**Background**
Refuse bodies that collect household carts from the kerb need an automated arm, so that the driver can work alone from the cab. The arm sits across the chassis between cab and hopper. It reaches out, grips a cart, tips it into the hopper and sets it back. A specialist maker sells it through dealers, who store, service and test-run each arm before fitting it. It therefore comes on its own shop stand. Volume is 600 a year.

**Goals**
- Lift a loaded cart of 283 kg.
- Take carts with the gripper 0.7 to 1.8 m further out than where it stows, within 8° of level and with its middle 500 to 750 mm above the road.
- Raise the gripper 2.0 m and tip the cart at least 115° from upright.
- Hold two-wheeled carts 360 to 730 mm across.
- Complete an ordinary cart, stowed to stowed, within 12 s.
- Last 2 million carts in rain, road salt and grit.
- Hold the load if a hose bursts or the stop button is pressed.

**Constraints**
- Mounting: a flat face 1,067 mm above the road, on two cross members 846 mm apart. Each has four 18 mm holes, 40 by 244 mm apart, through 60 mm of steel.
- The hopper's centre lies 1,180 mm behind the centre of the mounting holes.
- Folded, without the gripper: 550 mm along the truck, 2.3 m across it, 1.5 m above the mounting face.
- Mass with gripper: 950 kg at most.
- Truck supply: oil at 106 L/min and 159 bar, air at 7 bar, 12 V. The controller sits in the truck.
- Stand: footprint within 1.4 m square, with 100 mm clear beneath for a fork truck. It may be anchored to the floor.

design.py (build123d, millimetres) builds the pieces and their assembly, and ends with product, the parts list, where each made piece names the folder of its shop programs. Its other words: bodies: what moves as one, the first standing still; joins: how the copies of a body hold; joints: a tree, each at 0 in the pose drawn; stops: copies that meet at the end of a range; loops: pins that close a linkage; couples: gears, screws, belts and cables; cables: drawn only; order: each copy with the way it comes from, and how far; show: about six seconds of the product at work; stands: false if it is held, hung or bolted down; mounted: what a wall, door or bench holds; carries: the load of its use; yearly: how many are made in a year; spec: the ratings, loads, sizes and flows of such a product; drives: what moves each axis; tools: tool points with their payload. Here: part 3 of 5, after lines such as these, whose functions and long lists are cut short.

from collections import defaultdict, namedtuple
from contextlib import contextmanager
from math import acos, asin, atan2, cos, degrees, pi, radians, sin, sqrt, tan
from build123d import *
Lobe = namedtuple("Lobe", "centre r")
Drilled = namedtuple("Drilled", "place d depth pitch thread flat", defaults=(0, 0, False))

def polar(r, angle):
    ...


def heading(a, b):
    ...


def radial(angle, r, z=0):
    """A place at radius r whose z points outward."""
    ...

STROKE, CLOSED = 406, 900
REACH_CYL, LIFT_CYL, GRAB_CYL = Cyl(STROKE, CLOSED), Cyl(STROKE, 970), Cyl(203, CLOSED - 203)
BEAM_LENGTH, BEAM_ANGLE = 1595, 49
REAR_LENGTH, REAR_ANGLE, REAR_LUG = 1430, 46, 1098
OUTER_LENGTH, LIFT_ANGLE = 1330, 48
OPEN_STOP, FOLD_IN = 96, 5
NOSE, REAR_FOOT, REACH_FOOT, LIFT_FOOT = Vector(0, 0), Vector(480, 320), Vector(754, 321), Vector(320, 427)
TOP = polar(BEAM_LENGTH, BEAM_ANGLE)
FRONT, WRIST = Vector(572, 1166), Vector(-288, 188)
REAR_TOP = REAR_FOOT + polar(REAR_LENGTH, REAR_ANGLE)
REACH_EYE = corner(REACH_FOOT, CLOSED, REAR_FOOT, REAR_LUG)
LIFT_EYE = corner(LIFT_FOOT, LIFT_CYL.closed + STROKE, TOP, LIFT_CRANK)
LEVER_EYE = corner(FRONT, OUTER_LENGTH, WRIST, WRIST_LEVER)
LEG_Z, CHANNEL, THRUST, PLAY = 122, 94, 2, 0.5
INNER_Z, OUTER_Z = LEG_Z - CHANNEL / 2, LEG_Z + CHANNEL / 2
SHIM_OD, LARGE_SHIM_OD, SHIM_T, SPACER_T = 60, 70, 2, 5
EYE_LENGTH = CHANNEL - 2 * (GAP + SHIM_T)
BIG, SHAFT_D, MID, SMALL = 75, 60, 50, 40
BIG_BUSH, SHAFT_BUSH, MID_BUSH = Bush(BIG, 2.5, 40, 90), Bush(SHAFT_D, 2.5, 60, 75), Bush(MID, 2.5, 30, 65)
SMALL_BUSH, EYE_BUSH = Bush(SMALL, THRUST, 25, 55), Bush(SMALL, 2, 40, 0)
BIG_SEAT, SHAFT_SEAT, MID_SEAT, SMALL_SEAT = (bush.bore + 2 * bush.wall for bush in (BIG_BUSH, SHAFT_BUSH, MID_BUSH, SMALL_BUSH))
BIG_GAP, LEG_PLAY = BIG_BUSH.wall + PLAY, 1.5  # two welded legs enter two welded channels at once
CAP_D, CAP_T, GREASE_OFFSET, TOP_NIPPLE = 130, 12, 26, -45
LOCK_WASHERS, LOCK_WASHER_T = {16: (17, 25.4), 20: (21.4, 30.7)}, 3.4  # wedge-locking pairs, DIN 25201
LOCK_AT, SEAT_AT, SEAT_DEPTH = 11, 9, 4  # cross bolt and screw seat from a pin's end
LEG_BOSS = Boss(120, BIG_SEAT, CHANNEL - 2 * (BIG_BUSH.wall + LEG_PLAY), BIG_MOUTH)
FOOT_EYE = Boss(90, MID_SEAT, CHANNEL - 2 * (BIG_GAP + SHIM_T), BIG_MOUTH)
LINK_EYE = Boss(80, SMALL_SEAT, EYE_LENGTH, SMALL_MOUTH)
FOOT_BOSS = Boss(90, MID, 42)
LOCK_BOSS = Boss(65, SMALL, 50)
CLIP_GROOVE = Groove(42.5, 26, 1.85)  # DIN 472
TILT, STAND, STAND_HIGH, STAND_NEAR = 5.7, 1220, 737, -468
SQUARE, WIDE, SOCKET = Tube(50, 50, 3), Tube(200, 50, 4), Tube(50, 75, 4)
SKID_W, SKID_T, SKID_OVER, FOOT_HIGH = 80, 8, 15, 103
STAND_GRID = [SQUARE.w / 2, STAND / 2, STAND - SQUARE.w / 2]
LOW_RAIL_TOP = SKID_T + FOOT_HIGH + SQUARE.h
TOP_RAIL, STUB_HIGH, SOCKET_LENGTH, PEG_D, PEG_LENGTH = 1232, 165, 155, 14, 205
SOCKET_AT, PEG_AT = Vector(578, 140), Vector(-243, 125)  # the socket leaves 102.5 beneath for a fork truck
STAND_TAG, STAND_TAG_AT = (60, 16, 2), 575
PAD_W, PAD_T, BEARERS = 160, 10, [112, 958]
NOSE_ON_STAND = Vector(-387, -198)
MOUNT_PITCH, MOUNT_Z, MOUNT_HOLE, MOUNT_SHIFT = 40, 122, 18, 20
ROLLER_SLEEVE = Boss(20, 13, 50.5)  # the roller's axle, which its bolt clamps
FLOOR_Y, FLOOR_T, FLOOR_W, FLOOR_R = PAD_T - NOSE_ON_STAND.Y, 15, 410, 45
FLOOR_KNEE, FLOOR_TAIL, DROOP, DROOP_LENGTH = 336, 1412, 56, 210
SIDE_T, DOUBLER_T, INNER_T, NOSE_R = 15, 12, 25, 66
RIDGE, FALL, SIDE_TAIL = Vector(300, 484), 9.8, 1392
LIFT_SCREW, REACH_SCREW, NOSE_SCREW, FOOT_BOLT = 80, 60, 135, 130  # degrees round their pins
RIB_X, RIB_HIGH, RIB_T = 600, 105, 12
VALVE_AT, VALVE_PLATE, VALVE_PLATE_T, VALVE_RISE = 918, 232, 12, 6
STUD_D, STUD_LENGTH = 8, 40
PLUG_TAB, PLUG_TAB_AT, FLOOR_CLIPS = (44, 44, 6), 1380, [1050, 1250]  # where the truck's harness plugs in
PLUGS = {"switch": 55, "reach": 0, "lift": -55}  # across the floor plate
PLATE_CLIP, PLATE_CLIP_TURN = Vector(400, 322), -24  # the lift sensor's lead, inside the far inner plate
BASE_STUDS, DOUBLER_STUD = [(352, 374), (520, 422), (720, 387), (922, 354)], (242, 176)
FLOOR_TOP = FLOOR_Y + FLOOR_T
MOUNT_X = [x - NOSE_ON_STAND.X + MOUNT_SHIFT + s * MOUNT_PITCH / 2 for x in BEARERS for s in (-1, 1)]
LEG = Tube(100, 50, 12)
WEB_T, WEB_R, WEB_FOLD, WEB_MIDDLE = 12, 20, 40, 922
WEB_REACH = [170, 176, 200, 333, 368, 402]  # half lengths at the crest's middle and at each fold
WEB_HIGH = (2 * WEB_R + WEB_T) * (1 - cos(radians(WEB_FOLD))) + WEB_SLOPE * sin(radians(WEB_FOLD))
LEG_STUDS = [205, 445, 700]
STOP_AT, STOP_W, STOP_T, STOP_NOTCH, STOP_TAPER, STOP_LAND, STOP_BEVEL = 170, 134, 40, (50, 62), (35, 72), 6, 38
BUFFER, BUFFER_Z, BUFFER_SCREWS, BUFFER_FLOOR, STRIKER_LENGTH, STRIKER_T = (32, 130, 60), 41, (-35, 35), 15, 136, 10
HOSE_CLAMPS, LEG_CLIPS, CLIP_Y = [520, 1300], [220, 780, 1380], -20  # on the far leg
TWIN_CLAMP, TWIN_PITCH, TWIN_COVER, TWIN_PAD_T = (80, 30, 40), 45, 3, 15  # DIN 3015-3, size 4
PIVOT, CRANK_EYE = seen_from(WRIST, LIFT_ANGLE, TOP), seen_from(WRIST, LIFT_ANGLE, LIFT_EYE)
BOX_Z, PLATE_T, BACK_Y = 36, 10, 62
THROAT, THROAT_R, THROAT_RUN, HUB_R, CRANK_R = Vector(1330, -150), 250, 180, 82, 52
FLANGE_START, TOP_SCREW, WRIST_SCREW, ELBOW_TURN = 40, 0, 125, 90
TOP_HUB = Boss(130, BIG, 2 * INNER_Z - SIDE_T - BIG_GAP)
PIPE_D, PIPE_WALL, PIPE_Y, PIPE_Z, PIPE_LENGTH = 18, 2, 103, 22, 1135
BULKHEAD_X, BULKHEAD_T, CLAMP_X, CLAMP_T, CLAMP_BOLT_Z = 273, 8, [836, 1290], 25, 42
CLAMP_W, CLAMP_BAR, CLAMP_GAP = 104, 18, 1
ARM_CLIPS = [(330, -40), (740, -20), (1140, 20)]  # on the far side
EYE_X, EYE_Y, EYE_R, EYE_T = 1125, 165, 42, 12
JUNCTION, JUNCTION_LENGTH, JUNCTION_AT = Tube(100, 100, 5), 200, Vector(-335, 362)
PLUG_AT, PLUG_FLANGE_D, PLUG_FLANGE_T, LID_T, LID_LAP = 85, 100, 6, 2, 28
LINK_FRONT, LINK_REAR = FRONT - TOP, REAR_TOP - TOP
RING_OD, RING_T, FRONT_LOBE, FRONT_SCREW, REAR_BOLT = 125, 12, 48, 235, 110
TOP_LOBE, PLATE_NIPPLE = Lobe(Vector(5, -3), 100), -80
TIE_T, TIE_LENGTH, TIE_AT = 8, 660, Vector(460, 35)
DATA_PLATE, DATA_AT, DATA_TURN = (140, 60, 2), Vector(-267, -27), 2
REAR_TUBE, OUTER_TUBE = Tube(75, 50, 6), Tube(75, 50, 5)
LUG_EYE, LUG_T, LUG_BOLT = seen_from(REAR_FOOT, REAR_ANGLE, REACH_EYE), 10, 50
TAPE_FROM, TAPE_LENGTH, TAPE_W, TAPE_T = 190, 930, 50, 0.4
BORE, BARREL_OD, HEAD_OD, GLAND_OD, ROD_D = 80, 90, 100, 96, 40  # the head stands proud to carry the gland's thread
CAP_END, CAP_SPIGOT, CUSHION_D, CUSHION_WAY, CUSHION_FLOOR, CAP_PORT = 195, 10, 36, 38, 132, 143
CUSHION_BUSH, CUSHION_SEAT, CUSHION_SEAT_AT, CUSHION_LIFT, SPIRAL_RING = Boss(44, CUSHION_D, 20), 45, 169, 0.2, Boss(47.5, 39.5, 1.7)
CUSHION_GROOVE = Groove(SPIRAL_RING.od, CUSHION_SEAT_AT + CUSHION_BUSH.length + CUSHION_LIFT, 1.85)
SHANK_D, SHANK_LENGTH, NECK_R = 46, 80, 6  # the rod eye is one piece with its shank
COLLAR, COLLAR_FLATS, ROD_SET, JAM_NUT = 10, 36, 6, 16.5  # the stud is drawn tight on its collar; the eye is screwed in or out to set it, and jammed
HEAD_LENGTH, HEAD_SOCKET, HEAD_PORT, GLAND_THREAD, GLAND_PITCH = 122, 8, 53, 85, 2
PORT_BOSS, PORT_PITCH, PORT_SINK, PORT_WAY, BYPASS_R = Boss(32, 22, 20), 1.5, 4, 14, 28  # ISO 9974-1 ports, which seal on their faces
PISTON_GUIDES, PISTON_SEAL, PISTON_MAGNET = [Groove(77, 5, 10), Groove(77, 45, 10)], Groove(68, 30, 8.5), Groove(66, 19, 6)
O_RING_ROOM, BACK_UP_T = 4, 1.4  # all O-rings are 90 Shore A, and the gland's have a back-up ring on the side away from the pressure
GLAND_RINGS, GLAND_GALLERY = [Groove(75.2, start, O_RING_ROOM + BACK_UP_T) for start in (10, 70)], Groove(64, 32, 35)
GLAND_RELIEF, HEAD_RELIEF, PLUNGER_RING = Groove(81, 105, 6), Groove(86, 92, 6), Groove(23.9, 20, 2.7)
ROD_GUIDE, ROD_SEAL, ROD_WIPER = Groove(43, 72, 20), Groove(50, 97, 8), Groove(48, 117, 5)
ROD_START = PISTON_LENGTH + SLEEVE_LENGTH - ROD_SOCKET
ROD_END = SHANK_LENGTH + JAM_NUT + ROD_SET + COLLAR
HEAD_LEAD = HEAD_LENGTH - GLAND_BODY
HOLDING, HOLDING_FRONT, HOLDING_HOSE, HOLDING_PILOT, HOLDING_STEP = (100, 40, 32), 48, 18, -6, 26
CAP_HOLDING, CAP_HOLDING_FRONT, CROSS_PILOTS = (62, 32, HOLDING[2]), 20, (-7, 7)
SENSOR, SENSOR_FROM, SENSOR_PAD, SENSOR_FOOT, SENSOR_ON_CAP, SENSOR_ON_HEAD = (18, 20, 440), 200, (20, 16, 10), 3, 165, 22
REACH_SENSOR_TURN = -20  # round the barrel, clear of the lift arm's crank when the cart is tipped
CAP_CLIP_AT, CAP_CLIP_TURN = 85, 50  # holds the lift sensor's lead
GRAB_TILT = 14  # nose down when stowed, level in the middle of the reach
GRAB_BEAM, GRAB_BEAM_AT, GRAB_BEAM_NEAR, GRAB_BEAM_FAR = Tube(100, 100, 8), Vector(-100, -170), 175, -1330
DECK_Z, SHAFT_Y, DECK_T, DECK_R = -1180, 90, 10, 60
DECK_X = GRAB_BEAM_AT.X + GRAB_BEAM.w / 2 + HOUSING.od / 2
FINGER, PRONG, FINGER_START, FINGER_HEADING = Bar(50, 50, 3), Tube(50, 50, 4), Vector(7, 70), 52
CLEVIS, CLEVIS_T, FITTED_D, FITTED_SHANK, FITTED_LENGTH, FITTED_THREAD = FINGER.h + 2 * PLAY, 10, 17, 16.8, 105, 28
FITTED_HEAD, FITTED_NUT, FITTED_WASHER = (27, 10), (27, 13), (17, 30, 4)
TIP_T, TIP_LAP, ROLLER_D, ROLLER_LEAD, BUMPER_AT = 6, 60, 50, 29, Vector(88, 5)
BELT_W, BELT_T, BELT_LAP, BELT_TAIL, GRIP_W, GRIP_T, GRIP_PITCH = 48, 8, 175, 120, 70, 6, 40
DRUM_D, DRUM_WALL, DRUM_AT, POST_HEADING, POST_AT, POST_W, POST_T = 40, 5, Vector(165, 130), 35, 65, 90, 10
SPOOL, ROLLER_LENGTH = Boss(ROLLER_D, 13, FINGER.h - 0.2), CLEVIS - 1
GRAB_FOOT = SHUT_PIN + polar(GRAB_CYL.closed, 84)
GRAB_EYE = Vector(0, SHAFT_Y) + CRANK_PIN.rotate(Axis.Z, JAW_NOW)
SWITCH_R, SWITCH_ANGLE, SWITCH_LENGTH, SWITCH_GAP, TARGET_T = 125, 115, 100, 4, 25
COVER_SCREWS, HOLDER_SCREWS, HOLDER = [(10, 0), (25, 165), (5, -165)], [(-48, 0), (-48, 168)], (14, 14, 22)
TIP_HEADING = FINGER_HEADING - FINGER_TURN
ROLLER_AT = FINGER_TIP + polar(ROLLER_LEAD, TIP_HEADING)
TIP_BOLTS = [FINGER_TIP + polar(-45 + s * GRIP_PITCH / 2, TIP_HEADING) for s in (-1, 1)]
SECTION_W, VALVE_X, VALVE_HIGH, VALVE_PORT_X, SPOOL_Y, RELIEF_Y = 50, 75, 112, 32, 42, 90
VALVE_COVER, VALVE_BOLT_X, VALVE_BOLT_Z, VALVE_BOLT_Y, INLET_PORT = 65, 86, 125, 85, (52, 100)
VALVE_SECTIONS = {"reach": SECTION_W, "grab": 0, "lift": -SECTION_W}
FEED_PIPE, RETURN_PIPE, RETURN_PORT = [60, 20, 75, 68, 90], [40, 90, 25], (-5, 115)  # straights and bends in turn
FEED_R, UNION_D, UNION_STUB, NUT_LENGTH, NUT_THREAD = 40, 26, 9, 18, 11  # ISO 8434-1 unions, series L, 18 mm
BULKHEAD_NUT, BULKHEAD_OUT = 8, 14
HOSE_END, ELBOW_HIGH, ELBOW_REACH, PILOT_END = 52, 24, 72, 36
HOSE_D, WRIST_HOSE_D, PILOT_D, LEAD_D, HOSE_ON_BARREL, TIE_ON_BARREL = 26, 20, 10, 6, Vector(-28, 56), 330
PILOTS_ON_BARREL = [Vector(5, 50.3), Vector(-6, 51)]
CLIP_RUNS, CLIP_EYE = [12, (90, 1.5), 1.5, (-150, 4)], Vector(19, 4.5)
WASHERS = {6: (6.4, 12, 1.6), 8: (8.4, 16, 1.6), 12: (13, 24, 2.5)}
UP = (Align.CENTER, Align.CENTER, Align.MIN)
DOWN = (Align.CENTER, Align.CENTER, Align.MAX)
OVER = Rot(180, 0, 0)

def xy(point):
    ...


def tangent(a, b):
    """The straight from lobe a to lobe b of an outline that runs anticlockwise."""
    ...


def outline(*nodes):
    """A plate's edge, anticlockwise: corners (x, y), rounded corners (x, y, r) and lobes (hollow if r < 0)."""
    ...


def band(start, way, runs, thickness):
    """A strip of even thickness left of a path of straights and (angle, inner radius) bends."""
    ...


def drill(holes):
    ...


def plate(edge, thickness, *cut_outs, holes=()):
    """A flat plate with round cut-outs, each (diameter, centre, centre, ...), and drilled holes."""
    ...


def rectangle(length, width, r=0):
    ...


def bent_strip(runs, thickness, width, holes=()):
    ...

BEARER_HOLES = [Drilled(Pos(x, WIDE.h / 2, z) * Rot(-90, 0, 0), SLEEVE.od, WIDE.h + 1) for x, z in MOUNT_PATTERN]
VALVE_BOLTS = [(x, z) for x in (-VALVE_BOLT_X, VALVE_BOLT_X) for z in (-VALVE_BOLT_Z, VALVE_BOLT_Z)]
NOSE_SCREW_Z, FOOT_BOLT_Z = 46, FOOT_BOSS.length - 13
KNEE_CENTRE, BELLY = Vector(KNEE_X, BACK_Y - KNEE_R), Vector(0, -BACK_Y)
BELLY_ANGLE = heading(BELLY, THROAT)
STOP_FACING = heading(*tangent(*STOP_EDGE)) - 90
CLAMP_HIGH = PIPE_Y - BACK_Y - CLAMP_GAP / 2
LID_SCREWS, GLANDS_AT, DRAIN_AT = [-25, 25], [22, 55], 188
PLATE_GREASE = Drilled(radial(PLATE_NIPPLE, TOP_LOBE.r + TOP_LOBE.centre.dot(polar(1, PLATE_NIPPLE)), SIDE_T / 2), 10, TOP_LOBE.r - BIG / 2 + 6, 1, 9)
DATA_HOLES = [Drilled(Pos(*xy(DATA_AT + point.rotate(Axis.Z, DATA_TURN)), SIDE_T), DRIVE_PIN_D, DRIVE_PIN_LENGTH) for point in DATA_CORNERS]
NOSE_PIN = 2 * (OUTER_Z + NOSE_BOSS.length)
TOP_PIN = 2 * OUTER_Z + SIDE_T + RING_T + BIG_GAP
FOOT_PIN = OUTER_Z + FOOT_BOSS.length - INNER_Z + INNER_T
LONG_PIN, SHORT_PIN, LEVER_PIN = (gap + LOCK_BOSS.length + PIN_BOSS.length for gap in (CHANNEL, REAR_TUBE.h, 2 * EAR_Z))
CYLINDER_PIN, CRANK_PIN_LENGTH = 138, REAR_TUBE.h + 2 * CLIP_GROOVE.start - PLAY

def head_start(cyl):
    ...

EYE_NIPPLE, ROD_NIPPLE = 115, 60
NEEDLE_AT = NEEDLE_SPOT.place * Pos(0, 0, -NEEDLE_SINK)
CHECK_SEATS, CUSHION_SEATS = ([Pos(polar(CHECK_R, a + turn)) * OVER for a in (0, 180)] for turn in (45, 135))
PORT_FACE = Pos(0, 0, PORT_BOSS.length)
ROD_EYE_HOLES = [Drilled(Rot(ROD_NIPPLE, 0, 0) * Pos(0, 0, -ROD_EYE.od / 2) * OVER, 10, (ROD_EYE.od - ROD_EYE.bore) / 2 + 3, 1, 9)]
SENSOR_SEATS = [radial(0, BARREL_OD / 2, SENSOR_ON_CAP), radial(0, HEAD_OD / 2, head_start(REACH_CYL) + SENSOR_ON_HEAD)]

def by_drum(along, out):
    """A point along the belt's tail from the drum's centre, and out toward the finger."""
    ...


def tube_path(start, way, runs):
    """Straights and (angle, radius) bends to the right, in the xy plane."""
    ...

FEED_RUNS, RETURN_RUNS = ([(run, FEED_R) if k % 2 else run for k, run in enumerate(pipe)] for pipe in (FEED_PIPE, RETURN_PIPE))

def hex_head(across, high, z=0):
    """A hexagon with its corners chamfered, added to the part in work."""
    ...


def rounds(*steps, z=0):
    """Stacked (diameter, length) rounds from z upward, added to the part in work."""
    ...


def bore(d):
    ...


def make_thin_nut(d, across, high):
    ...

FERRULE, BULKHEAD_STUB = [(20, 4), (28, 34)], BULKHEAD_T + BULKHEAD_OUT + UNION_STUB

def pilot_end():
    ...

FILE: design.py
def holding_valve(size, front, pilots, pilot_way):
    """Lies on a port's face; its hose leaves along +x and its cartridge points the other way. The pilot hoses leave from a step at one end."""
    length, width, high = size
    back, drop = front - length, 2 * HOLDING_PILOT - 1
    step_face = front if pilot_way > 0 else back
    with BuildPart() as part:
        with Locations(((front + back) / 2, 0)):
            Box(length, width, high, align=UP)
        with Locations(((step_face + pilot_way * HOLDING_STEP) / 2, 0)):
            Box(abs(step_face) - HOLDING_STEP, width, -drop, align=DOWN)
        add(Pos(back, 0, high / 2) * Rot(0, -90, 0) * make_relief(18, 24, 30))
        for y in pilots:
            add(Pos(step_face, y, HOLDING_PILOT) * Rot(0, 90 * pilot_way, 0) * pilot_end())
        with Locations(Pos(front, 0, HOLDING_HOSE) * Rot(0, 90, 0)):
            add(make_thin_nut(12, 24, 12))
            Cylinder(HOSE_D / 2 - 3, HOSE_END, align=UP)
            with Locations((0, 0, 16)):
                Cylinder(HOSE_D / 2, HOSE_END - 16, align=UP)
            with Locations((0, 0, -front)):
                Cylinder(6, front + HOSE_END, align=UP, mode=Mode.SUBTRACT)
        bore(PORT_BOSS.bore + 0.3)
    return part.part


def make_holding_valve(pilots=(0,)):
    return holding_valve(HOLDING, HOLDING_FRONT, pilots, 1)


def make_cap_holding_valve():
    return holding_valve(CAP_HOLDING, CAP_HOLDING_FRONT, CROSS_PILOTS, -1)


def make_banjo_bolt():
    with BuildPart() as part:
        hex_head(27, 8)
        rounds((PORT_BOSS.bore, HOLDING[2] + 12), z=-HOLDING[2] - 12)
        with Locations((0, 0, -6)):
            Cylinder(6, HOLDING[2] + 6, align=DOWN, mode=Mode.SUBTRACT)
        with Locations(Pos(0, 0, HOLDING_HOSE - HOLDING[2]) * Rot(0, 90, 0)):
            bore(10)
    return part.part


SENSOR_LEAD = Pos(BARREL_OD / 2 + 1 + SENSOR[0] / 2, -SENSOR[1] / 2 - 7, SENSOR_FROM) * OVER


def make_stroke_sensor():
    """Lies along the barrel on two feet; its lead leaves toward the cylinder's foot."""
    thick, width, length = SENSOR
    with BuildPart() as part:
        with Locations((SENSOR_LEAD.position.X, 0, SENSOR_FROM)):
            Box(thick, width, length, align=UP)
        with Locations(SENSOR_LEAD):
            Box(thick, 14, 36, align=DOWN)
            Cylinder(5, 12, align=UP)
        for seat, way in zip(SENSOR_SEATS, (-1, 1)):
            with Locations(seat * Pos(0, 0, SENSOR_PAD[2])):
                with Locations((way * 15, 0)):
                    Box(SENSOR_PAD[0] + 30, SENSOR_PAD[1], SENSOR_FOOT, align=UP)
                Cylinder(3.3, SENSOR_FOOT, align=UP, mode=Mode.SUBTRACT)
    return part.part


def make_hose_end(d, stub):
    with BuildPart() as part:
        rounds((d, stub), z=-stub)
        hex_head(30, 14)
        rounds(*FERRULE, z=14)
        bore(12)
    return part.part


def make_pipe_nut():
    with BuildPart() as part:
        hex_head(32, NUT_LENGTH)
        bore(PIPE_D)
        Cylinder(UNION_D / 2, NUT_THREAD, align=UP, mode=Mode.SUBTRACT)
    return part.part


def make_blanking_nut():
    with BuildPart() as part:
        hex_head(32, NUT_LENGTH)
        Cylinder(UNION_D / 2, NUT_THREAD, align=UP, mode=Mode.SUBTRACT)
    return part.part


def make_pipe_adapter():
    with BuildPart() as part:
        rounds((PORT_BOSS.bore, 12), z=-12)
        hex_head(27, 10)
        rounds((UNION_D, UNION_STUB), z=10)
        bore(14)
    return part.part


def make_bulkhead_elbow():
    """Its hose leaves at 45 degrees toward +x."""
    with BuildPart() as part:
        rounds((UNION_D, BULKHEAD_STUB), z=-BULKHEAD_STUB)
        hex_head(32, 10)
        rounds((24, 16), z=10)
        with Locations((0, 0, 26)):
            Sphere(12.5)
        with Locations(Pos(0, 0, 26) * Rot(0, 45, 0)):
            Cylinder(11, 22, align=UP)
            add(Pos(0, 0, 18) * make_thin_nut(10, 30, 22))
            with Locations((0, 0, 40)):
                Cylinder(13, 30, align=UP)
            Cylinder(6, 70, align=UP, mode=Mode.SUBTRACT)
        with Locations((0, 0, 28)):
            Cylinder(5.5, 70, align=DOWN, mode=Mode.SUBTRACT)
    return part.part


def make_screw_plug():
    with BuildPart() as part:
        rounds((24, 9), (52, 6), z=-9)
        hex_head(36, 15, 6)
    return part.part


def make_cable_gland():
    with BuildPart() as part:
        rounds((16, 8), z=-8)
        hex_head(19, 3.5)
        rounds((15, 2), (21, 14), (18, 5.5), z=3.5)
        bore(7)
    return part.part


def make_lead_connector():
    with BuildPart() as part:
        Box(22, 56, 3, align=UP)
        with Locations((0, -19), (0, 19)):
            Box(22, 18, 18, align=UP)
        bore(5.5)
    return part.part


def make_panel_plug():
    with BuildPart() as part:
        rounds((16, 10), z=-10)
        hex_head(19, 4)
        rounds((12, 11), z=4)
        with Locations((0, 0, 6)):
            Cylinder(4.2, 9, align=UP, mode=Mode.SUBTRACT)
    return part.part


HOLDER_THREAD, HOLDER_EYE = Drilled(Pos(0, 0, 0), 5, 9, 0.8, 7.5, True), -16


def make_lead_clip():
    return bent_strip(CLIP_RUNS, 1.5, 12)


def make_lead_holder():
    """Hangs under the cover on one screw; the lead runs along its y."""
    with BuildPart() as part:
        Box(*HOLDER, align=DOWN)
        drill([HOLDER_THREAD])
        with Locations(Pos(0, 0, HOLDER_EYE) * Rot(90, 0, 0)):
            bore(LEAD_D + 0.5)
    return part.part


def make_hose_clamp():
    length, width, high = TWIN_CLAMP
    with BuildPart() as part:
        Box(length, width, high + TWIN_COVER, align=UP)
        with Locations(*[Pos(s * TWIN_PITCH / 2, 0, high / 2) * Rot(90, 0, 0) for s in (-1, 1)]):
            Cylinder(HOSE_D / 2 + 0.45, width, mode=Mode.SUBTRACT)
        bore(9)
    return part.part


def make_proximity_switch():
    with BuildPart() as part:
        rounds((18, SWITCH_LENGTH - 6), (14, 6))
    return part.part


def make_belt():
    """Straight from drum to spool; the spare holes at its tip take up its stretch."""
    chord = tangent(Lobe(DRUM_AT, DRUM_D / 2), Lobe(ROLLER_AT, ROLLER_D / 2))
    way = heading(*chord)
    runs = [BELT_TAIL, (180 - POST_HEADING + way, DRUM_D / 2), (chord[1] - chord[0]).length, (180 + TIP_HEADING - way, ROLLER_D / 2), BELT_LAP]
    tip_holes = [TIP_BOLTS[0] + polar(k * GRIP_PITCH / 2, TIP_HEADING) for k in range(5)]
    with BuildPart() as part:
        extrude(band(xy(by_drum(BELT_TAIL, DRUM_D / 2 + BELT_T)), POST_HEADING + 180, runs, BELT_T), BELT_W / 2, both=True)
        drill([Drilled(Pos(by_drum(POST_AT + s * GRIP_PITCH / 2, DRUM_D / 2)) * radial(POST_HEADING - 90, 1), 9, BELT_T + 2) for s in (-1, 1)])
        drill([Drilled(Pos(p) * radial(TIP_HEADING + 90, FINGER.w), 9, FINGER.w / 2 + 1, flat=True) for p in tip_holes])
    return part.part


def make_cable_tie():
    """Holds a hose and the two pilot hoses to a barrel."""
    def round_all(more):
        return outline(Lobe(Vector(0, 0), BARREL_OD / 2 + more), Lobe(PILOTS_ON_BARREL[0], PILOT_D / 2 + 0.5 + more),
                       Lobe(HOSE_ON_BARREL, HOSE_D / 2 + 1 + more))

    with BuildPart() as part:
        with BuildSketch():
            add(round_all(1.5))
            with Locations(Pos(HOSE_ON_BARREL) * Rot(0, 0, 180) * Pos(HOSE_D / 2 + 5, 0)):
                RectangleRounded(9, 10, 1)
            add(round_all(0), mode=Mode.SUBTRACT)
        extrude(amount=8)
    return part.part


def make_reflective_tape():
    a, b = TAPE_LENGTH / 2, TAPE_W / 2
    return plate(outline((-a, 12 - b), (12 - a, -b), (a - 12, -b), (a, 12 - b), (a, b - 12), (a - 12, b), (12 - a, b), (-a, b - 12)), TAPE_T)


def upright(x, y, z=0):
    """A place on the valve whose z points up."""
    return Pos(x, y, z) * Rot(-90, 0, 0)


VALVE_PORTS = [upright(x, VALVE_HIGH, z) for z in VALVE_SECTIONS.values() for x in (-VALVE_PORT_X, VALVE_PORT_X)]
SUPPLY_PORTS = [upright(x, VALVE_HIGH - 6, z) for x, z in (INLET_PORT, RETURN_PORT, (INLET_PORT[0], -INLET_PORT[1]))]
RELIEF_SEATS = [Pos(s * VALVE_X, RELIEF_Y, z) * Rot(0, 90 * s, 0) for z in VALVE_SECTIONS.values() for s in (-1, 1)]
MAIN_RELIEF_SEAT = Pos(VALVE_X, 48, 1.5 * SECTION_W + 20) * Rot(0, 90, 0)
AIR_PORTS = [upright(-VALVE_X - x, SPOOL_Y + 29, z) for z in VALVE_SECTIONS.values() for x in (80, 122)]
VALVE_THREADS = [Drilled(place, d, 20, PORT_PITCH, 15, True)
                 for d, places in ((PORT_BOSS.bore, VALVE_PORTS + SUPPLY_PORTS + [MAIN_RELIEF_SEAT]), (18, RELIEF_SEATS)) for place in places]


def make_valve():
    """Inlet, three spool sections with their air actuators, and outlet, tied together."""
    with BuildPart() as part:
        for z in VALVE_SECTIONS.values():
            edge = outline((-VALVE_X, 12, 8), (VALVE_X, 12, 8), (VALVE_X, VALVE_HIGH - 6, 3), (-VALVE_X, VALVE_HIGH - 6, 3))
            body = extrude(Pos(0, 0, z) * edge, SECTION_W / 2, both=True, mode=Mode.PRIVATE)
            add(body.chamfer(2, None, body.faces().filter_by(Axis.Z).edges()))
            with Locations(Pos(VALVE_X, SPOOL_Y, z) * Rot(0, 90, 0)):
                Cylinder(18, 34, align=UP)
            actuator = Plane((-VALVE_X, SPOOL_Y, z), x_dir=(0, 1, 0), z_dir=(-1, 0, 0))
            extrude(actuator * rectangle(58, 44, 14), 140)
            with Locations(*[actuator.location * Pos(x, 0, 140) for x in (-19, 19)]):
                add(make_thin_nut(3, 10, 6))
        for side in (-1, 1):
            edge = outline((-VALVE_X, 0), (VALVE_X, 0), (VALVE_X, 100, 14), (-VALVE_X, 100, 14))
            extrude(Pos(0, 0, side * 1.5 * SECTION_W) * edge, side * VALVE_COVER)
            with Locations(Pos(0, 50, side * (1.5 * SECTION_W + VALVE_COVER)) * Rot(90 - 90 * side, 0, 0)):
                add(make_thin_nut(27, 54, 14))
                with Locations((-48, -24), (48, -24), (-40, 32), (40, 32)):
                    add(make_thin_nut(4, 17, 10))
        with Locations(*[upright(x, y, z) for x, z in VALVE_BOLTS for y in (14, VALVE_BOLT_Y)]):
            Cylinder(14, 14, align=DOWN)
        with Locations(*VALVE_PORTS, *SUPPLY_PORTS):
            Cylinder(20, 16, align=DOWN)
        drill([Drilled(upright(x, VALVE_BOLT_Y, z), 11, VALVE_BOLT_Y + 1) for x, z in VALVE_BOLTS] + VALVE_THREADS)
        drill([Drilled(place, 10, 10, flat=True) for place in AIR_PORTS])
    return part.part


def make_relief(thread_d, across, length):
    with BuildPart() as part:
        rounds((thread_d, 12), (across, length * 0.45), z=-12)
        hex_head(across, length * 0.35, length * 0.45)
        hex_head(across * 0.6, length * 0.2, length * 0.8)
    return part.part


# ------------------------------------------------------------------ where everything goes, link by link
PLACES, BODIES, JOINS, BENCH = defaultdict(list), defaultdict(list), [], [[]]
X, Y, Z = Vector(1, 0, 0), Vector(0, 1, 0), Vector(0, 0, 1)
ALONG_X = Rot(0, 90, 0)


def spot(place):
    return [round(v, 3) for v in place.position]


def way_of(place, way=Z):
    return [round(v, 6) for v in ((place * Pos(way)).position - place.position).normalized()]


def at(frame, point, z=0, turn=0):
    return frame * Pos(*xy(point), z) * Rot(0, 0, turn)


def facing(origin, x_dir, z_dir):
    return Plane(origin, x_dir=x_dir, z_dir=z_dir).location


def note_step(names, way, travel):
    BENCH[-1].append({"put": names, "from": way, "travel": travel})


def note_path(names, frame, *moves):
    BENCH[-1].append({"put": names, "path": [spot(Pos(Vector(way_of(frame, move)) * move.length)) for move in moves]})


@contextmanager
def group(name, frame, way, travel, last=None):
    """What is put inside is built aside, and then comes in as one; last is a short move that ends its way."""
    BENCH.append([])
    yield
    steps = BENCH.pop()
    BENCH[-1].append({"group": name, "steps": steps})
    if last:
        note_path([f"@{name}"], frame, last, way * travel)
    else:
        note_step([f"@{name}"], way_of(frame, way), travel)


FLANGED = {BIG_SEAT: ("Leg bush", BIG_BUSH), SHAFT_SEAT: ("Shaft bush", SHAFT_BUSH),
           MID_SEAT: ("Large flanged bush", MID_BUSH), SMALL_SEAT: ("Flanged bush", SMALL_BUSH)}


class Link:
    """The copies that move as one. Each comes in along its own z, unless another way is given."""

    def __init__(self, name):
        self.name = name

    def add(self, piece, place, **joins):
        PLACES[piece].append(place)
        copy = f"{piece}-{len(PLACES[piece])}"
        BODIES[self.name].append(copy)
        for how, others in joins.items():
            JOINS.extend([copy, other, how] for other in ([others] if isinstance(others, str) else others))
        return copy

    def put(self, piece, place, way=Z, travel=150, **joins):
        copy = self.add(piece, place, **joins)
        note_step([copy], way_of(place, way), travel)
        return copy

    def wrap(self, piece, place, how="opened", **joins):
        # Seals and circlips are stretched or folded into their grooves, and belts laid round their rollers: "opened" and "wound"
        copy = self.add(piece, place, **joins)
        BENCH[-1].append({"put": [copy], "in_place": how})
        return copy

    def washer(self, d, place):
        self.put(f"Washer M{d}", place, travel=20)
        return place * Pos(0, 0, WASHERS[d][2])

    def bolt(self, d, length, place, grip=None, aside=None, washer=False, nut="Lock nut"):
        # With a grip it has a nut. Bolts, studs, set screws and plungers with neither lock nut nor lock washer are set with threadlocker.
        self.put(f"Bolt M{d}x{length}", place, travel=length + 8)
        if grip:
            for piece, under in [("Washer", 0), (nut, WASHERS[d][2])] if washer else [(nut, 0)]:
                copy = self.add(f"{piece} M{d}", place * Pos(0, 0, -grip - under) * OVER)
                note_path([copy], place, -Z * (length - grip - under + 2), *([aside] if aside else []))

    def fitted_bolt(self, place, grip):
        thick = FITTED_WASHER[2]
        self.put("Hardened washer", place, travel=20)
        self.put("Fitted bolt", place * Pos(0, 0, thick), travel=FITTED_LENGTH + 8)
        for k, piece in enumerate(("Hardened washer", "Hardened washer", "Fitted bolt nut")):
            self.put(piece, place * Pos(0, 0, -grip - k * thick) * OVER, travel=40)

    def locked_bolt(self, d, length, place):
        self.put(f"Lock washer M{d}", place, travel=20)
        self.bolt(d, length, place * Pos(0, 0, LOCK_WASHER_T))

    def clip(self, run, place, onto):
        """A clip that holds the lead along the place's y."""
        self.put("Lead clip", place * Pos(-CLIP_EYE.X, 0), travel=15, weld=onto)
        CLIPS[run].append((self.name, (place * Pos(0, 0, CLIP_EYE.Y)).position, Vector(way_of(place, Y))))

    def roller(self, place, way):
        with group(f"roller {len(PLACES['Rubber roller']) + 1}", place, way, 80):
            self.put("Roller sleeve", place * Pos(0, 0, -ROLLER_SLEEVE.length / 2))
            self.put("Rubber roller", place * Pos(0, 0, -ROLLER_LENGTH / 2), travel=60)

    def set_bolt(self, place, length=35):
        self.bolt(16, length, place * radial(0, BIG / 2 - SEAT_DEPTH + length))

    def set_screw(self, place, depth=SEAT_DEPTH):
        self.put("Set screw", place * radial(0, SMALL / 2 - depth + 20), travel=45)

    def nipple(self, place):
        self.put("Grease nipple", place, travel=20)

    def bushes(self, eye, place, size, nipple=0):
        piece, bush = FLANGED[size.bore]
        for end in (place * Pos(0, 0, size.length), place * OVER):
            self.put(piece, end, travel=bush.length + 10, press=eye)
        self.nipple(place * radial(nipple, size.od / 2, size.length / 2))

    def straps(self, tube, frame, length, half, radii):
        """Pointed straps that carry each eye's load into both faces of a tube."""
        for end, r in zip((frame, frame * Pos(length, 0) * Rot(0, 0, 180)), radii):
            for side in (end, end * OVER):
                self.put("Strap", side * upright(round(sqrt(r**2 - half**2)) + 1, half), weld=tube)

    def sleeves(self, piece, tube, frame, holes):
        for hole in holes:
            self.put(piece, frame * hole.place * OVER, -Z, 60, weld=tube)

    def caps(self, piece, thickness, *ends, length=40):
        for end in ends:
            self.put(piece, end, travel=30)
            self.locked_bolt(20, length, end * Pos(0, 0, thickness))

    def shims(self, place, fork, way, piece="Shim washer", thickness=SHIM_T):
        """One to each side of an eye, slid in before its pin; the place is the middle of the fork."""
        for s in (-1, 1):
            self.put(piece, place * Pos(0, 0, s * (fork - thickness - PLAY / 2) / 2 - thickness / 2), way)

    def cross_pin(self, piece, place, length):
        """A link pin, bolted across through its lock boss."""
        self.put(piece, place * Pos(0, 0, -length), travel=length + 20)
        self.bolt(10, 80, place * radial(0, LOCK_BOSS.od / 2, -LOCK_AT), LOCK_BOSS.od)


LINKS = ("base", "H-beam", "rear link", "top link", "lift arm", "outer link", "grabber", "near jaw", "far jaw")
base, h_beam, rear_link, top_link, lift_arm, outer_link, grabber, near_jaw, far_jaw = map(Link, LINKS)

GROUND = Rot(0, 0, 90)  # its x runs toward the street
STAND_TOP = GROUND * Pos(0, 0, STAND_HIGH) * Rot(0, TILT, 0) * Rot(90, 0, 0)
ARM = STAND_TOP * Pos(NOSE_ON_STAND)
BEAM = at(ARM, NOSE, turn=BEAM_ANGLE)
REAR = at(ARM, REAR_FOOT, LEG_Z, REAR_ANGLE)
LIFT = at(ARM, WRIST, turn=LIFT_ANGLE)
OUTER = at(ARM, LEVER_EYE, LEG_Z, heading(LEVER_EYE, FRONT))
VALVE = at(ARM, RIDGE + polar(VALVE_AT, -FALL), turn=-FALL) * Pos(0, VALVE_RISE)
BOX = at(ARM, JUNCTION_AT, -BOX_Z - PLATE_T - JUNCTION.w / 2) * ALONG_X
GRAB = at(ARM, WRIST, turn=GRAB_TILT)
DECK = GRAB * facing((DECK_X, 0, DECK_Z), -X, Y)
STOPS, MOTORS, CLIPS, MOUTHS = [], {}, defaultdict(list), {}  # mouths: where each hose or lead leaves its fitting


def cylinder_frame(frame, foot, eye, z, side=1):
    return frame * facing((foot.X, foot.Y, z), -side * Z, polar(1, heading(foot, eye)))


REACH_AXIS = cylinder_frame(ARM, REACH_FOOT, REACH_EYE, LEG_Z)
LIFT_AXIS = cylinder_frame(ARM, LIFT_FOOT, LIFT_EYE, 0)
GRAB_AXIS = cylinder_frame(DECK, GRAB_FOOT, GRAB_EYE, GRAB_BEAM_AT.Y, -1)


def build_stand():
    rows, level = [STAND_NEAR + y for y in STAND_GRID], LOW_RAIL_TOP - SQUARE.h / 2
    feet = defaultdict(list)
    for x in STAND_GRID:
        skid = base.put("Skid", GROUND * upright(x, STAND_NEAR - SKID_OVER, SKID_T / 2), -Y)
        for y in rows:
            feet[y].append(base.put("Stand foot", GROUND * Pos(x, y, SKID_T), weld=skid))
    rails = [base.put("Low rail", GROUND * Pos(0, y, level) * ALONG_X, -X, weld=feet[y]) for y in rows]
    for x in STAND_GRID:
        crosses = [base.put("Cross rail", GROUND * upright(x, rows[k] + SQUARE.w / 2, level), -Y, weld=rails[k:k + 2]) for k in (0, 1)]
    base.put("Stand socket", GROUND * Pos(SOCKET_AT.X, STAND_NEAR - SOCKET.w / 2, SOCKET_AT.Y) * ALONG_X * Rot(0, 0, 90), -X, weld=rails[0])
    base.put("Stand peg", GROUND * Pos(STAND - SQUARE.w - PEG_D / 2, *xy(PEG_AT)), weld=crosses[0])
    base.put("Stub post", GROUND * Pos(STAND_GRID[2], rows[1], LOW_RAIL_TOP), weld=rails[1])
    tops = []
    for k in (0, 2):
        posts = [base.put(f"{name} post", GROUND * Pos(x, rows[k], LOW_RAIL_TOP), weld=rails[k]) for name, x in zip(("Curb", "Middle", "Street"), STAND_GRID)]
        tops.append(base.put("Top rail", STAND_TOP * Pos(0, -SQUARE.h / 2, -rows[k]) * ALONG_X, Y, weld=posts))
    base.put("Stand tag", STAND_TOP * Pos(STAND_TAG_AT, -SQUARE.h / 2, -STAND_NEAR), glue=tops[0])
    across = STAND_TOP * Pos(0, 0, -STAND_NEAR - SQUARE.w) * OVER
    base.put("End rail", across * Pos(TOP_RAIL - SQUARE.w / 2, SQUARE.h / 2), -Y, weld=tops)
    for x in BEARERS:
        bearer = base.put("Bearer", across * Pos(x, WIDE.h / 2), -Y, weld=tops)
        base.sleeves("Sleeve", bearer, across * Pos(x, WIDE.h / 2), BEARER_HOLES)
        base.put("Bearer pad", across * Pos(x, -PAD_T / 2), -Y, weld=bearer)

def build_base():
    with group("base weldment", ARM, Y, 400):
        floor = base.put("Floor plate", ARM * facing((FLOOR_TAIL, FLOOR_Y, 0), -X, Y))
        for x in MOUNT_X[::2]:
            for z in (-MOUNT_Z, MOUNT_Z):
                base.put("Nut bar", ARM * upright(x + MOUNT_PITCH / 2, FLOOR_TOP, z), weld=floor)
        tabs = {lead: ARM * Pos(PLUG_TAB_AT, FLOOR_TOP, z) * ALONG_X for lead, z in PLUGS.items()}
        for lead, z in PLUGS.items():
            base.put("Plug tab", tabs[lead], Y, weld=floor)
            for x in FLOOR_CLIPS:
                base.clip(lead, ARM * facing((x, FLOOR_TOP, z), Z, Y), floor)
        inner = [base.put("Inner plate", ARM * Pos(0, 0, z), Y, weld=floor) for z in (INNER_Z - INNER_T, -INNER_Z)]
        base.clip("inner plate", at(ARM, PLATE_CLIP, INNER_T - INNER_Z, PLATE_CLIP_TURN - 90), inner[1])
        base.put("Base rib", ARM * Pos(RIB_X, FLOOR_TOP + RIB_HIGH / 2) * ALONG_X, Y, 300, weld=[floor, *inner])
        base.put("Nose spacer", ARM * Pos(0, 0, INNER_T - INNER_Z), -X, weld=inner)
        sides = []
        for name, s in (("Near", 1), ("Far", -1)):
            side = base.put(f"{name} side plate", ARM * Pos(0, 0, s * (OUTER_Z + SIDE_T / 2) - SIDE_T / 2), s * Z, weld=floor)
            sides.append(side)
            base.put("Doubler", ARM * Pos(0, 0, s * (OUTER_Z + SIDE_T + DOUBLER_T / 2) - DOUBLER_T / 2), s * Z, weld=side)
            base.put("Nose boss", at(ARM, NOSE, s * OUTER_Z, NOSE_SCREW) * Rot(90 - 90 * s, 0, 0), weld=side)
        base.put("Foot boss", at(ARM, REAR_FOOT, OUTER_Z, FOOT_BOLT), weld=sides[0])
        base.put("Pin boss", at(ARM, REACH_FOOT, OUTER_Z), weld=sides[0])
        base.put("Valve plate", VALVE * upright(0, -VALVE_PLATE_T), weld=sides)
        for point in BASE_STUDS:
            base.put("Tie stud", at(ARM, point, OUTER_Z + SIDE_T), weld=sides[0])
        base.put("Tie stud", at(ARM, DOUBLER_STUD, OUTER_Z + SIDE_T + DOUBLER_T), weld="Doubler-1")
        for lead, tab in tabs.items():
            plug = tab * Pos(0, PLUG_TAB[1] / 2, PLUG_TAB[2])
            base.put("Panel plug", plug, travel=20)
            MOUTHS["plug", lead] = plug * Pos(0, 0, -10) * OVER
    for x in MOUNT_X:
        for z in (-MOUNT_Z, MOUNT_Z):
            base.locked_bolt(16, 100, ARM * upright(x, FLOOR_Y - PAD_T - WIDE.h, z) * OVER)


VALVE_LINES = [(name, end) for name in VALVE_SECTIONS for end in ("head", "cap")]


def fit_valve():
    with group("valve", VALVE, Y, 150):
        base.put("Valve", VALVE)
        base.put("Main relief", VALVE * MAIN_RELIEF_SEAT, travel=30)
        for (name, end), seat in zip(VALVE_LINES, RELIEF_SEATS):
            base.put("High port relief" if end == "head" and name != "grab" else "Low port relief", VALVE * seat, travel=30)
    for x, z in VALVE_BOLTS:
        base.bolt(10, 100, VALVE * upright(x, VALVE_BOLT_Y, z))
    for (name, end), port_face in zip(VALVE_LINES, VALVE_PORTS):
        base.put("Valve hose end", VALVE * port_face, travel=40)
        MOUTHS["valve", name, end] = VALVE * port_face * Pos(0, 0, HOSE_END)
    for port_face in SUPPLY_PORTS:
        base.put("Pipe adapter", VALVE * port_face, travel=40)
    base.put("Blanking nut", VALVE * SUPPLY_PORTS[2] * Pos(0, 0, 10), travel=30)
    for piece, runs, (x, z) in (("Return pipe", RETURN_RUNS, RETURN_PORT), ("Feed pipe", FEED_RUNS, INLET_PORT)):
        with group(piece.lower(), VALVE, Y, 60):
            start = VALVE * Pos(x, VALVE_HIGH + 4 + UNION_STUB, z) * Rot(0, 180, 0)
            pipe = base.put(piece, start)
            # Each nut swivels, and the cutting ring inside it bites the pipe: one piece, crimped
            base.put("Pipe nut", start * upright(0, -UNION_STUB), -Z, 40, crimp=pipe)
            path = tube_path(Vector(0, 0), 90, runs)
            base.put("Pipe nut", start * facing(path @ 1, Z, -(path % 1)) * Pos(0, 0, -UNION_STUB), -Z, 40, crimp=pipe)


def fit_ports(name, barrel, seats):
    """A holding valve lets oil out only when a pilot hose brings it the pressure of the other port's hose."""
    cap, head = (seats[end] * PORT_FACE for end in ("cap", "head"))
    valves = {"head": ({"reach": "Reach holding valve", "lift": "Holding valve", "grab": "Grip holding valve"}[name], head, HOLDING_FRONT)}
    if name == "reach":
        valves["cap"] = "Cap holding valve", cap, CAP_HOLDING_FRONT
        branches = {y: cap * Pos(CAP_HOLDING_FRONT - CAP_HOLDING[0], y, HOLDING_PILOT) for y in CROSS_PILOTS}
    else:
        barrel.put("Pilot elbow", cap, travel=30)
        MOUTHS[name, "cap"] = cap * Pos(ELBOW_REACH, 0, ELBOW_HIGH) * ALONG_X
        branches = {0: cap * Pos(-4, 0, ELBOW_HIGH)}
    for end, (piece, face, front) in valves.items():
        barrel.put(piece, face, travel=30)
        barrel.put("Banjo bolt", face * Pos(0, 0, HOLDING[2]), travel=60)
        MOUTHS[name, end] = face * Pos(front + HOSE_END, 0, HOLDING_HOSE) * ALONG_X
    for y, branch in branches.items():
        MOUTHS[name, "branch", y] = branch * Pos(-PILOT_END, 0) * ALONG_X * OVER
        MOUTHS[name, "pilot", y] = head * Pos(HOLDING_FRONT + PILOT_END, y, HOLDING_PILOT) * ALONG_X


def build_cylinder(name, size, axis, out, cyl, sensor_turn=0):
    """A cushioned cylinder with its rod run out by so much; its ports face its own y."""
    barrel, rod = Link(f"{name} barrel"), Link(f"{name} rod")
    head_at, piston_at, eye_at = (axis * Pos(0, 0, z) for z in (head_start(cyl), CAP_END + out, cyl.closed + out))
    cap = barrel.put("Cylinder cap", axis)
    foot = axis * facing((LINK_EYE.length / 2, 0, 0), Z, -X)
    eye = barrel.put("Cylinder eye", foot, -X, weld=cap)
    tube = barrel.put(f"{size} barrel", axis * Pos(0, 0, CAP_END - CAP_SPIGOT), weld=cap)
    head = barrel.put("Cylinder head", head_at, weld=tube)
    ports = {"cap": (cap, axis * radial(90, BARREL_OD / 2 - PORT_SINK, CAP_PORT)), "head": (head, head_at * radial(90, HEAD_OD / 2 - PORT_SINK, HEAD_PORT))}
    for owner, seat in ports.values():
        barrel.put("Port boss", seat, weld=owner)
    sensor = axis * Rot(0, 0, sensor_turn)
    pads = [sensor * seat for seat in SENSOR_SEATS] if size == "Arm" else []
    for pad, owner in zip(pads, (cap, head)):
        barrel.put("Sensor pad", pad, travel=20, weld=owner)
    if name == "lift":
        barrel.clip(barrel.name, axis * radial(CAP_CLIP_TURN, BARREL_OD / 2, CAP_CLIP_AT) * Rot(0, 0, -90) * Pos(CLIP_EYE.X - CLIP_RUNS[0] / 2, 0), cap)
    barrel.bushes(eye, foot, LINK_EYE, EYE_NIPPLE)
    barrel.put("Cushion bush", axis * Pos(0, 0, CUSHION_SEAT_AT), travel=head_start(cyl) + HEAD_LENGTH - CUSHION_FLOOR)
    barrel.wrap("Spiral ring", axis * Pos(0, 0, CUSHION_GROOVE.start + 0.05))
    barrel.put("Cushion valve", axis * NEEDLE_AT, travel=40)
    gland_at = head_at * Pos(0, 0, HEAD_LEAD)
    with group(f"{name} rod", axis, Z, cyl.stroke - out + 320):
        bar = rod.put(f"{name.title()} rod", piston_at * Pos(0, 0, ROD_START))
        with group(f"{name} gland", axis, -Z, cyl.stroke - out + 150):
            gland = barrel.put("Gland", gland_at)
            for piece, seats in (("Check valve", CHECK_SEATS), ("Cushion relief", CUSHION_SEATS)):
                for seat in seats:
                    barrel.put(piece, gland_at * seat * Pos(0, 0, -0.5), travel=20)
            for piece, groove in (("Rod guide", ROD_GUIDE), ("Rod seal", ROD_SEAL), ("Rod wiper", ROD_WIPER)):
                barrel.wrap(piece, gland_at * Pos(0, 0, groove.start + 0.25 * (groove == ROD_SEAL)))
            for groove in GLAND_RINGS:
                barrel.wrap("Back-up ring", gland_at * Pos(0, 0, groove.start + O_RING_ROOM))
                barrel.wrap("Gland O-ring", gland_at * Pos(0, 0, groove.start + O_RING_ROOM / 2))
        with group(f"{name} piston", axis, -Z, 40):
            piston = rod.put("Piston", piston_at)
            rod.wrap("Piston seal", piston_at * Pos(0, 0, PISTON_SEAL.start + 0.25))
            for groove in PISTON_GUIDES:
                rod.wrap("Piston guide", piston_at * Pos(0, 0, groove.start))
            for turn in (0, 180) if pads else ():
                rod.put("Piston magnet", piston_at * Pos(0, 0, PISTON_MAGNET.start + 0.1) * Rot(0, 0, turn), X, 50, magnet=piston)
        with group(f"{name} plunger", axis, -Z, 140):
            rod.put("Cushion plunger", piston_at)
            rod.wrap("Plunger O-ring", piston_at * Pos(0, 0, PLUNGER_RING.start + PLUNGER_RING.width / 2))
        rod.put("Eye shank", eye_at * Pos(0, 0, -ROD_END), travel=60)
        rod.put("Jam nut", eye_at * Pos(0, 0, -SHANK_LENGTH - JAM_NUT), travel=70)
        with group(f"{name} rod end", axis, Z, 60):
            end = eye_at * Rot(0, 0, 180 if pads else 0)
            rod_eye = rod.put("Rod eye", end)
            rod.put("Eye bush", end * ALONG_X * Pos(0, 0, -EYE_BUSH.length / 2), travel=60, press=rod_eye)
            rod.nipple(end * ROD_EYE_HOLES[0].place)
    fit_ports(name, barrel, {end: seat for end, (_, seat) in ports.items()})
    if pads:
        barrel.put("Stroke sensor", sensor, X, 30)
        MOUTHS[name, "sensor"] = sensor * SENSOR_LEAD * Pos(0, 0, 12)
    for pad in pads:
        barrel.bolt(6, 12, pad * Pos(0, 0, SENSOR_PAD[2] + SENSOR_FOOT))
    for travel, end in ((-out, cap), (cyl.stroke - out, gland)):
        STOPS.append({"joint": name, "at": round(travel, 2), "between": [piston, end]})
    MOTORS[name] = [tube, bar]


def fit_arm_cylinders():
    with group("lift cylinder", LIFT_AXIS, Y, 300):
        build_cylinder("lift", "Arm", LIFT_AXIS, STROKE, LIFT_CYL)
    base.shims(at(ARM, LIFT_FOOT), 2 * (INNER_Z - INNER_T), Y, "Spacer washer", SPACER_T)
    seat = at(ARM, LIFT_FOOT, INNER_Z - INNER_T / 2, LIFT_SCREW)
    base.put("Cylinder pin", seat * OVER * Pos(0, 0, -SEAT_AT), -Z, 300)
    base.set_screw(seat)
    with group("reach cylinder", REACH_AXIS, Z, 300):
        build_cylinder("reach", "Arm", REACH_AXIS, 0, REACH_CYL, REACH_SENSOR_TURN)
    base.shims(at(ARM, REACH_FOOT, LEG_Z), CHANNEL, Y)
    seat = at(ARM, REACH_FOOT, INNER_Z - INNER_T / 2, REACH_SCREW)
    base.put("Cylinder pin", seat * Pos(0, 0, -SEAT_AT), travel=180)
    base.set_screw(seat)
    Link("reach barrel").wrap("Cable tie", REACH_AXIS * Pos(0, 0, TIE_ON_BARREL), "tied", tie=MOTORS["reach"][0])


def build_rear_link():
    with group("rear link", REAR, Y, 350):
        tube = rear_link.put("Rear tube", REAR)
        ends = [("Foot eye", FOOT_EYE, at(REAR, (0, 0), -FOOT_EYE.length / 2, 90)),
                ("Link eye", LINK_EYE, at(REAR, (REAR_LENGTH, 0), -EYE_LENGTH / 2, -30))]
        eyes = [rear_link.put(piece, place, weld=tube) for piece, _, place in ends]
        near = rear_link.put("Lug plate", REAR * Pos(0, 0, REAR_TUBE.h / 2), weld=tube)
        far = rear_link.put("Lug plate", REAR * Pos(0, 0, -REAR_TUBE.h / 2 - LUG_T), -Z, weld=tube)
        lock = at(REAR, LUG_EYE, REAR_TUBE.h / 2, LUG_BOLT)
        rear_link.put("Lock boss", lock, weld=near)
        rear_link.put("Pin boss", at(REAR, LUG_EYE, -REAR_TUBE.h / 2) * OVER, weld=far)
        rear_link.straps(tube, REAR, REAR_LENGTH, REAR_TUBE.w / 2, (FOOT_EYE.od / 2, LINK_EYE.od / 2))
        for eye, (_, size, place) in zip(eyes, ends):
            rear_link.bushes(eye, place, size)
    base.shims(at(ARM, REAR_FOOT, LEG_Z), CHANNEL, Y, "Large shim washer")
    base.put("Foot pin", at(ARM, REAR_FOOT, INNER_Z - INNER_T, FOOT_BOLT), travel=FOOT_PIN + 20)
    base.bolt(12, 110, at(ARM, REAR_FOOT, OUTER_Z, FOOT_BOLT) * radial(0, FOOT_BOSS.od / 2, FOOT_BOLT_Z), FOOT_BOSS.od)
    rear_link.cross_pin("Short link pin", lock * Pos(0, 0, LOCK_BOSS.length), SHORT_PIN)


def build_h_beam():
    with group("H-beam", BEAM, Y, 400):
        web = h_beam.put("Web", BEAM * upright(WEB_MIDDLE, LEG.w / 2 + WEB_HIGH))
        seats, legs = [], []
        for s in (1, -1):
            frame = BEAM * Pos(0, 0, s * LEG_Z)
            legs.append(leg := h_beam.put("Leg", frame, -Y, weld=web))
            places = [at(frame, (x, 0), -LEG_BOSS.length / 2, turn) for x, turn in ((0, 90), (BEAM_LENGTH, -70))]
            seats += [(h_beam.put("Leg boss", place, s * Z, weld=leg), place) for place in places]
            h_beam.straps(leg, frame, BEAM_LENGTH, LEG.w / 2, [LEG_BOSS.od / 2] * 2)
        for x in LEG_STUDS:
            on_web = abs(x - WEB_MIDDLE) < WEB_REACH[-1]
            h_beam.put("Tie stud", frame * Pos(x, (LEG.w + STUD_D) / 2 + WEB_T * on_web, -2 * STUD_D * on_web), Y, 30, weld=web if on_web else leg)
        stop = at(LIFT, PIVOT, turn=STOP_FACING - OPEN_STOP) * facing((HUB_R + STRIKER_T + BUFFER[2], STOP_AT, 0), Z, -X)
        h_beam.put("Head stop", stop * Pos(0, 0, -STOP_T), Y, 200, weld=legs)
        for x in reversed(LEG_CLIPS):
            h_beam.clip("leg", frame * facing((x, CLIP_Y, -LEG.h / 2), -Y, -Z), leg)
        pads = [frame * facing((x, -LEG.w / 2, 0), Z, -Y) for x in HOSE_CLAMPS]
        for pad in pads:
            h_beam.put("Clamp pad", pad, travel=30, weld=leg)
        for name, place in seats:
            h_beam.bushes(name, place, LEG_BOSS)
        for s in (1, -1):
            h_beam.put("Buffer", stop * Pos(s * BUFFER_Z, 0), travel=30)
            for y in BUFFER_SCREWS:
                h_beam.put("Buffer screw", stop * Pos(s * BUFFER_Z, y, BUFFER_FLOOR), travel=BUFFER[2] + 25)
        for pad in pads:
            h_beam.put("Hose clamp", pad * Pos(0, 0, TWIN_PAD_T), travel=30)
            h_beam.bolt(8, 55, pad * Pos(0, 0, TWIN_PAD_T + TWIN_CLAMP[2] + TWIN_COVER))
    pin_at = at(ARM, NOSE, turn=NOSE_SCREW)
    base.put("Nose pin", pin_at * Pos(0, 0, -NOSE_PIN / 2), travel=NOSE_PIN + 20)
    base.nipple(pin_at * Pos(0, 0, NOSE_PIN / 2))
    for s in (-1, 1):
        base.set_bolt(pin_at * Pos(0, 0, s * (OUTER_Z + NOSE_SCREW_Z)), 25)


def build_top_link():
    frame, edge = at(ARM, TOP), at(ARM, FRONT, turn=heading(FRONT, REAR_TOP))
    with group("top link", ARM, Y, 250):
        inner = top_link.put("Top link plate", frame * Pos(0, 0, INNER_Z - SIDE_T))
        tie = top_link.put("Top link tie", edge * upright(TIE_AT.X, TIE_AT.Y, LEG_Z), weld=inner)
        outer = top_link.put("Top link plate", frame * Pos(0, 0, OUTER_Z), weld=tie)
        face = frame * Pos(0, 0, OUTER_Z + SIDE_T)
        ring = top_link.put("Top ring", face, weld=outer)
        top_link.put("Front collar", at(face, LINK_FRONT), weld=outer)
        top_link.put("Lock boss", at(frame, LINK_REAR, OUTER_Z, REAR_BOLT), weld=outer)
        top_link.put("Pin boss", at(frame, LINK_REAR, INNER_Z) * OVER, weld=inner)
        top_link.put("Data plate", at(face, DATA_AT, turn=DATA_TURN))
        for hole in DATA_HOLES:
            top_link.put("Drive pin", frame * Pos(0, 0, OUTER_Z + DATA_PLATE[2]) * hole.place, travel=15, press=outer)
        top_link.put("Plate bush", at(frame, (0, 0), INNER_Z - SIDE_T, PLATE_NIPPLE) * OVER, travel=30, press=inner)
        top_link.nipple(frame * Pos(0, 0, INNER_Z - SIDE_T) * PLATE_GREASE.place)
        top_link.put("Ring bush", face * Pos(0, 0, RING_T), travel=40, press=[outer, ring])
    top_link.shims(at(ARM, REAR_TOP, LEG_Z), CHANNEL, X)
    top_link.cross_pin("Long link pin", at(frame, LINK_REAR, OUTER_Z + LOCK_BOSS.length, REAR_BOLT), LONG_PIN)


def fit_arm_pipes(bases):
    for s, end in ((1, "cap"), (-1, "head")):
        wall = LIFT * Pos(BULKHEAD_X + BULKHEAD_T, PIPE_Y, s * PIPE_Z) * ALONG_X
        elbow = wall * Pos(0, 0, -BULKHEAD_T) * Rot(0, 0, ELBOW_TURN) * OVER
        lift_arm.put("Bulkhead elbow", elbow, travel=BULKHEAD_STUB + 5)
        lift_arm.put("Bulkhead nut", wall, travel=30)
        line = wall * Pos(0, 0, BULKHEAD_OUT)
        top = line * Pos(0, 0, PIPE_LENGTH + 2 * UNION_STUB)
        with group(f"{end} pipe", LIFT, Y, 60, last=X * 15):
            pipe = lift_arm.put("Arm pipe", line * Pos(0, 0, UNION_STUB))
            for place in (line, top * OVER):
                lift_arm.put("Pipe nut", place, -Z, 40, crimp=pipe)
            lift_arm.put("Pipe hose end", top, travel=30)
        MOUTHS["pipe", end], MOUTHS["bulkhead", end] = top * Pos(0, 0, HOSE_END), elbow * Pos(0, 0, 26) * Rot(0, 45, 0) * Pos(0, 0, 70)
    for place in bases:
        bar = place * Pos(0, CLAMP_HIGH + CLAMP_GAP)
        lift_arm.put("Clamp bar", bar, Y, 40)
        for s in (-1, 0, 1):
            lift_arm.bolt(8, 30, bar * upright(s * CLAMP_BOLT_Z, CLAMP_BAR, CLAMP_T / 2))


def fit_junction_box(side):
    box = lift_arm.put("Junction box", BOX, X, weld=side)
    lift_arm.put("End plate", BOX * Pos(0, 0, JUNCTION_LENGTH), X, weld=box)
    flange = BOX * radial(90, JUNCTION.h / 2, PLUG_AT)
    lift_arm.put("Plug flange", flange, weld=box)
    block = BOX * radial(90, JUNCTION.wall - JUNCTION.h / 2, PLUG_AT + 5)
    lift_arm.put("Lead connector", block, X)
    lift_arm.bolt(5, 8, block * Pos(0, 0, 3))
    lift_arm.put("Screw plug", flange * Pos(0, 0, PLUG_FLANGE_T), travel=30)
    for k, z in enumerate(GLANDS_AT):
        lift_arm.put("Cable gland", BOX * radial(-90, JUNCTION.h / 2, z), travel=20)
        MOUTHS["gland", k], MOUTHS["grommet", k] = (BOX * radial(-90, JUNCTION.h / 2 + out, z) for out in (-8, 25))
        MOUTHS["terminal", k] = block * Pos(11, 38 * k - 19, 10) * ALONG_X
    lift_arm.put("Junction lid", BOX * facing((0, JUNCTION.h / 2, LID_LAP), -Z, Y), X, 60)
    for side in LID_SCREWS:
        lift_arm.bolt(5, 8, BOX * radial(90, JUNCTION.h / 2 + LID_T, 16) * Pos(0, side))


def build_lift_arm():
    hub = at(LIFT, PIVOT, turn=TOP_SCREW)
    with group("lift arm", LIFT, Y, 700):
        far = lift_arm.put("Arm side", LIFT * Pos(0, 0, -BOX_Z - PLATE_T))
        belly_at = at(LIFT, BELLY, turn=BELLY_ANGLE)
        back = lift_arm.put("Back flange", LIFT * upright(FLANGE_START, BACK_Y - PLATE_T), -Y, weld=far)
        belly = lift_arm.put("Belly flange", belly_at * upright(FLANGE_START, 0), -Y, weld=far)
        near = lift_arm.put("Arm side", LIFT * Pos(0, 0, BOX_Z), weld=[back, belly])
        cheeks = []
        for s, side in ((1, near), (-1, far)):
            cheeks.append(lift_arm.put("Arm cheek", LIFT * Pos(0, 0, s * (BOX_Z + 1.5 * PLATE_T) - PLATE_T / 2), s * Z, weld=side))
            lift_arm.put("Crank boss", at(LIFT, CRANK_EYE) * Rot(90 - 90 * s, 0, 0) * Pos(0, 0, REAR_TUBE.h / 2), weld=[side, cheeks[-1]])
            pad = at(LIFT, PIVOT, s * BUFFER_Z, STOP_FACING) * Pos(HUB_R, STOP_AT) * ALONG_X
            lift_arm.put("Striker pad", pad, travel=30, weld=[side, cheeks[-1]])
        lift_arm.put("Top hub", hub * Pos(0, 0, -INNER_Z), weld=[near, far, *cheeks])
        lift_arm.put("Wrist hub", at(LIFT, (0, 0), -INNER_Z, WRIST_SCREW), travel=180, weld=[near, far])
        lift_arm.put("Strap", LIFT * upright(FLANGE_START, BACK_Y), weld=back)
        lift_arm.put("Strap", belly_at * OVER * upright(FLANGE_START, 0), weld=belly)
        lift_arm.put("Lifting eye", LIFT * Pos(EYE_X, BACK_Y, -EYE_T / 2), Y, weld=back)
        lift_arm.put("Bulkhead", LIFT * Pos(BULKHEAD_X, BACK_Y) * ALONG_X, Y, weld=back)
        bases = [LIFT * Pos(x - CLAMP_T / 2, BACK_Y) * ALONG_X for x in CLAMP_X]
        for place in bases:
            lift_arm.put("Clamp base", place, Y, weld=back)
        for x, y in ARM_CLIPS:
            lift_arm.clip("arm", LIFT * facing((x, y, -BOX_Z - PLATE_T), Y, -Z), far)
        fit_junction_box(far)
        fit_arm_pipes(bases)
    outside = OUTER_Z + SIDE_T + RING_T
    lift_arm.put("Top pin", hub * Pos(0, 0, -OUTER_Z), travel=TOP_PIN + 20)
    lift_arm.set_bolt(hub * Pos(0, 0, TOP_HUB.length / 2 - INNER_Z))
    end = hub * Pos(0, 0, outside + BIG_GAP) * Rot(0, 0, TOP_NIPPLE)
    lift_arm.nipple(end * Pos(0, GREASE_OFFSET))
    lift_arm.caps("Pin cap", CAP_T, end, hub * OVER * Pos(0, 0, OUTER_Z))
    crank = at(LIFT, CRANK_EYE)
    lift_arm.put("Crank pin", crank * Pos(0, 0, -CRANK_PIN_LENGTH / 2), -Z)
    for side in (crank, crank * OVER):
        lift_arm.wrap("Circlip", side * Pos(0, 0, REAR_TUBE.h / 2 + CLIP_GROOVE.start + 0.05))
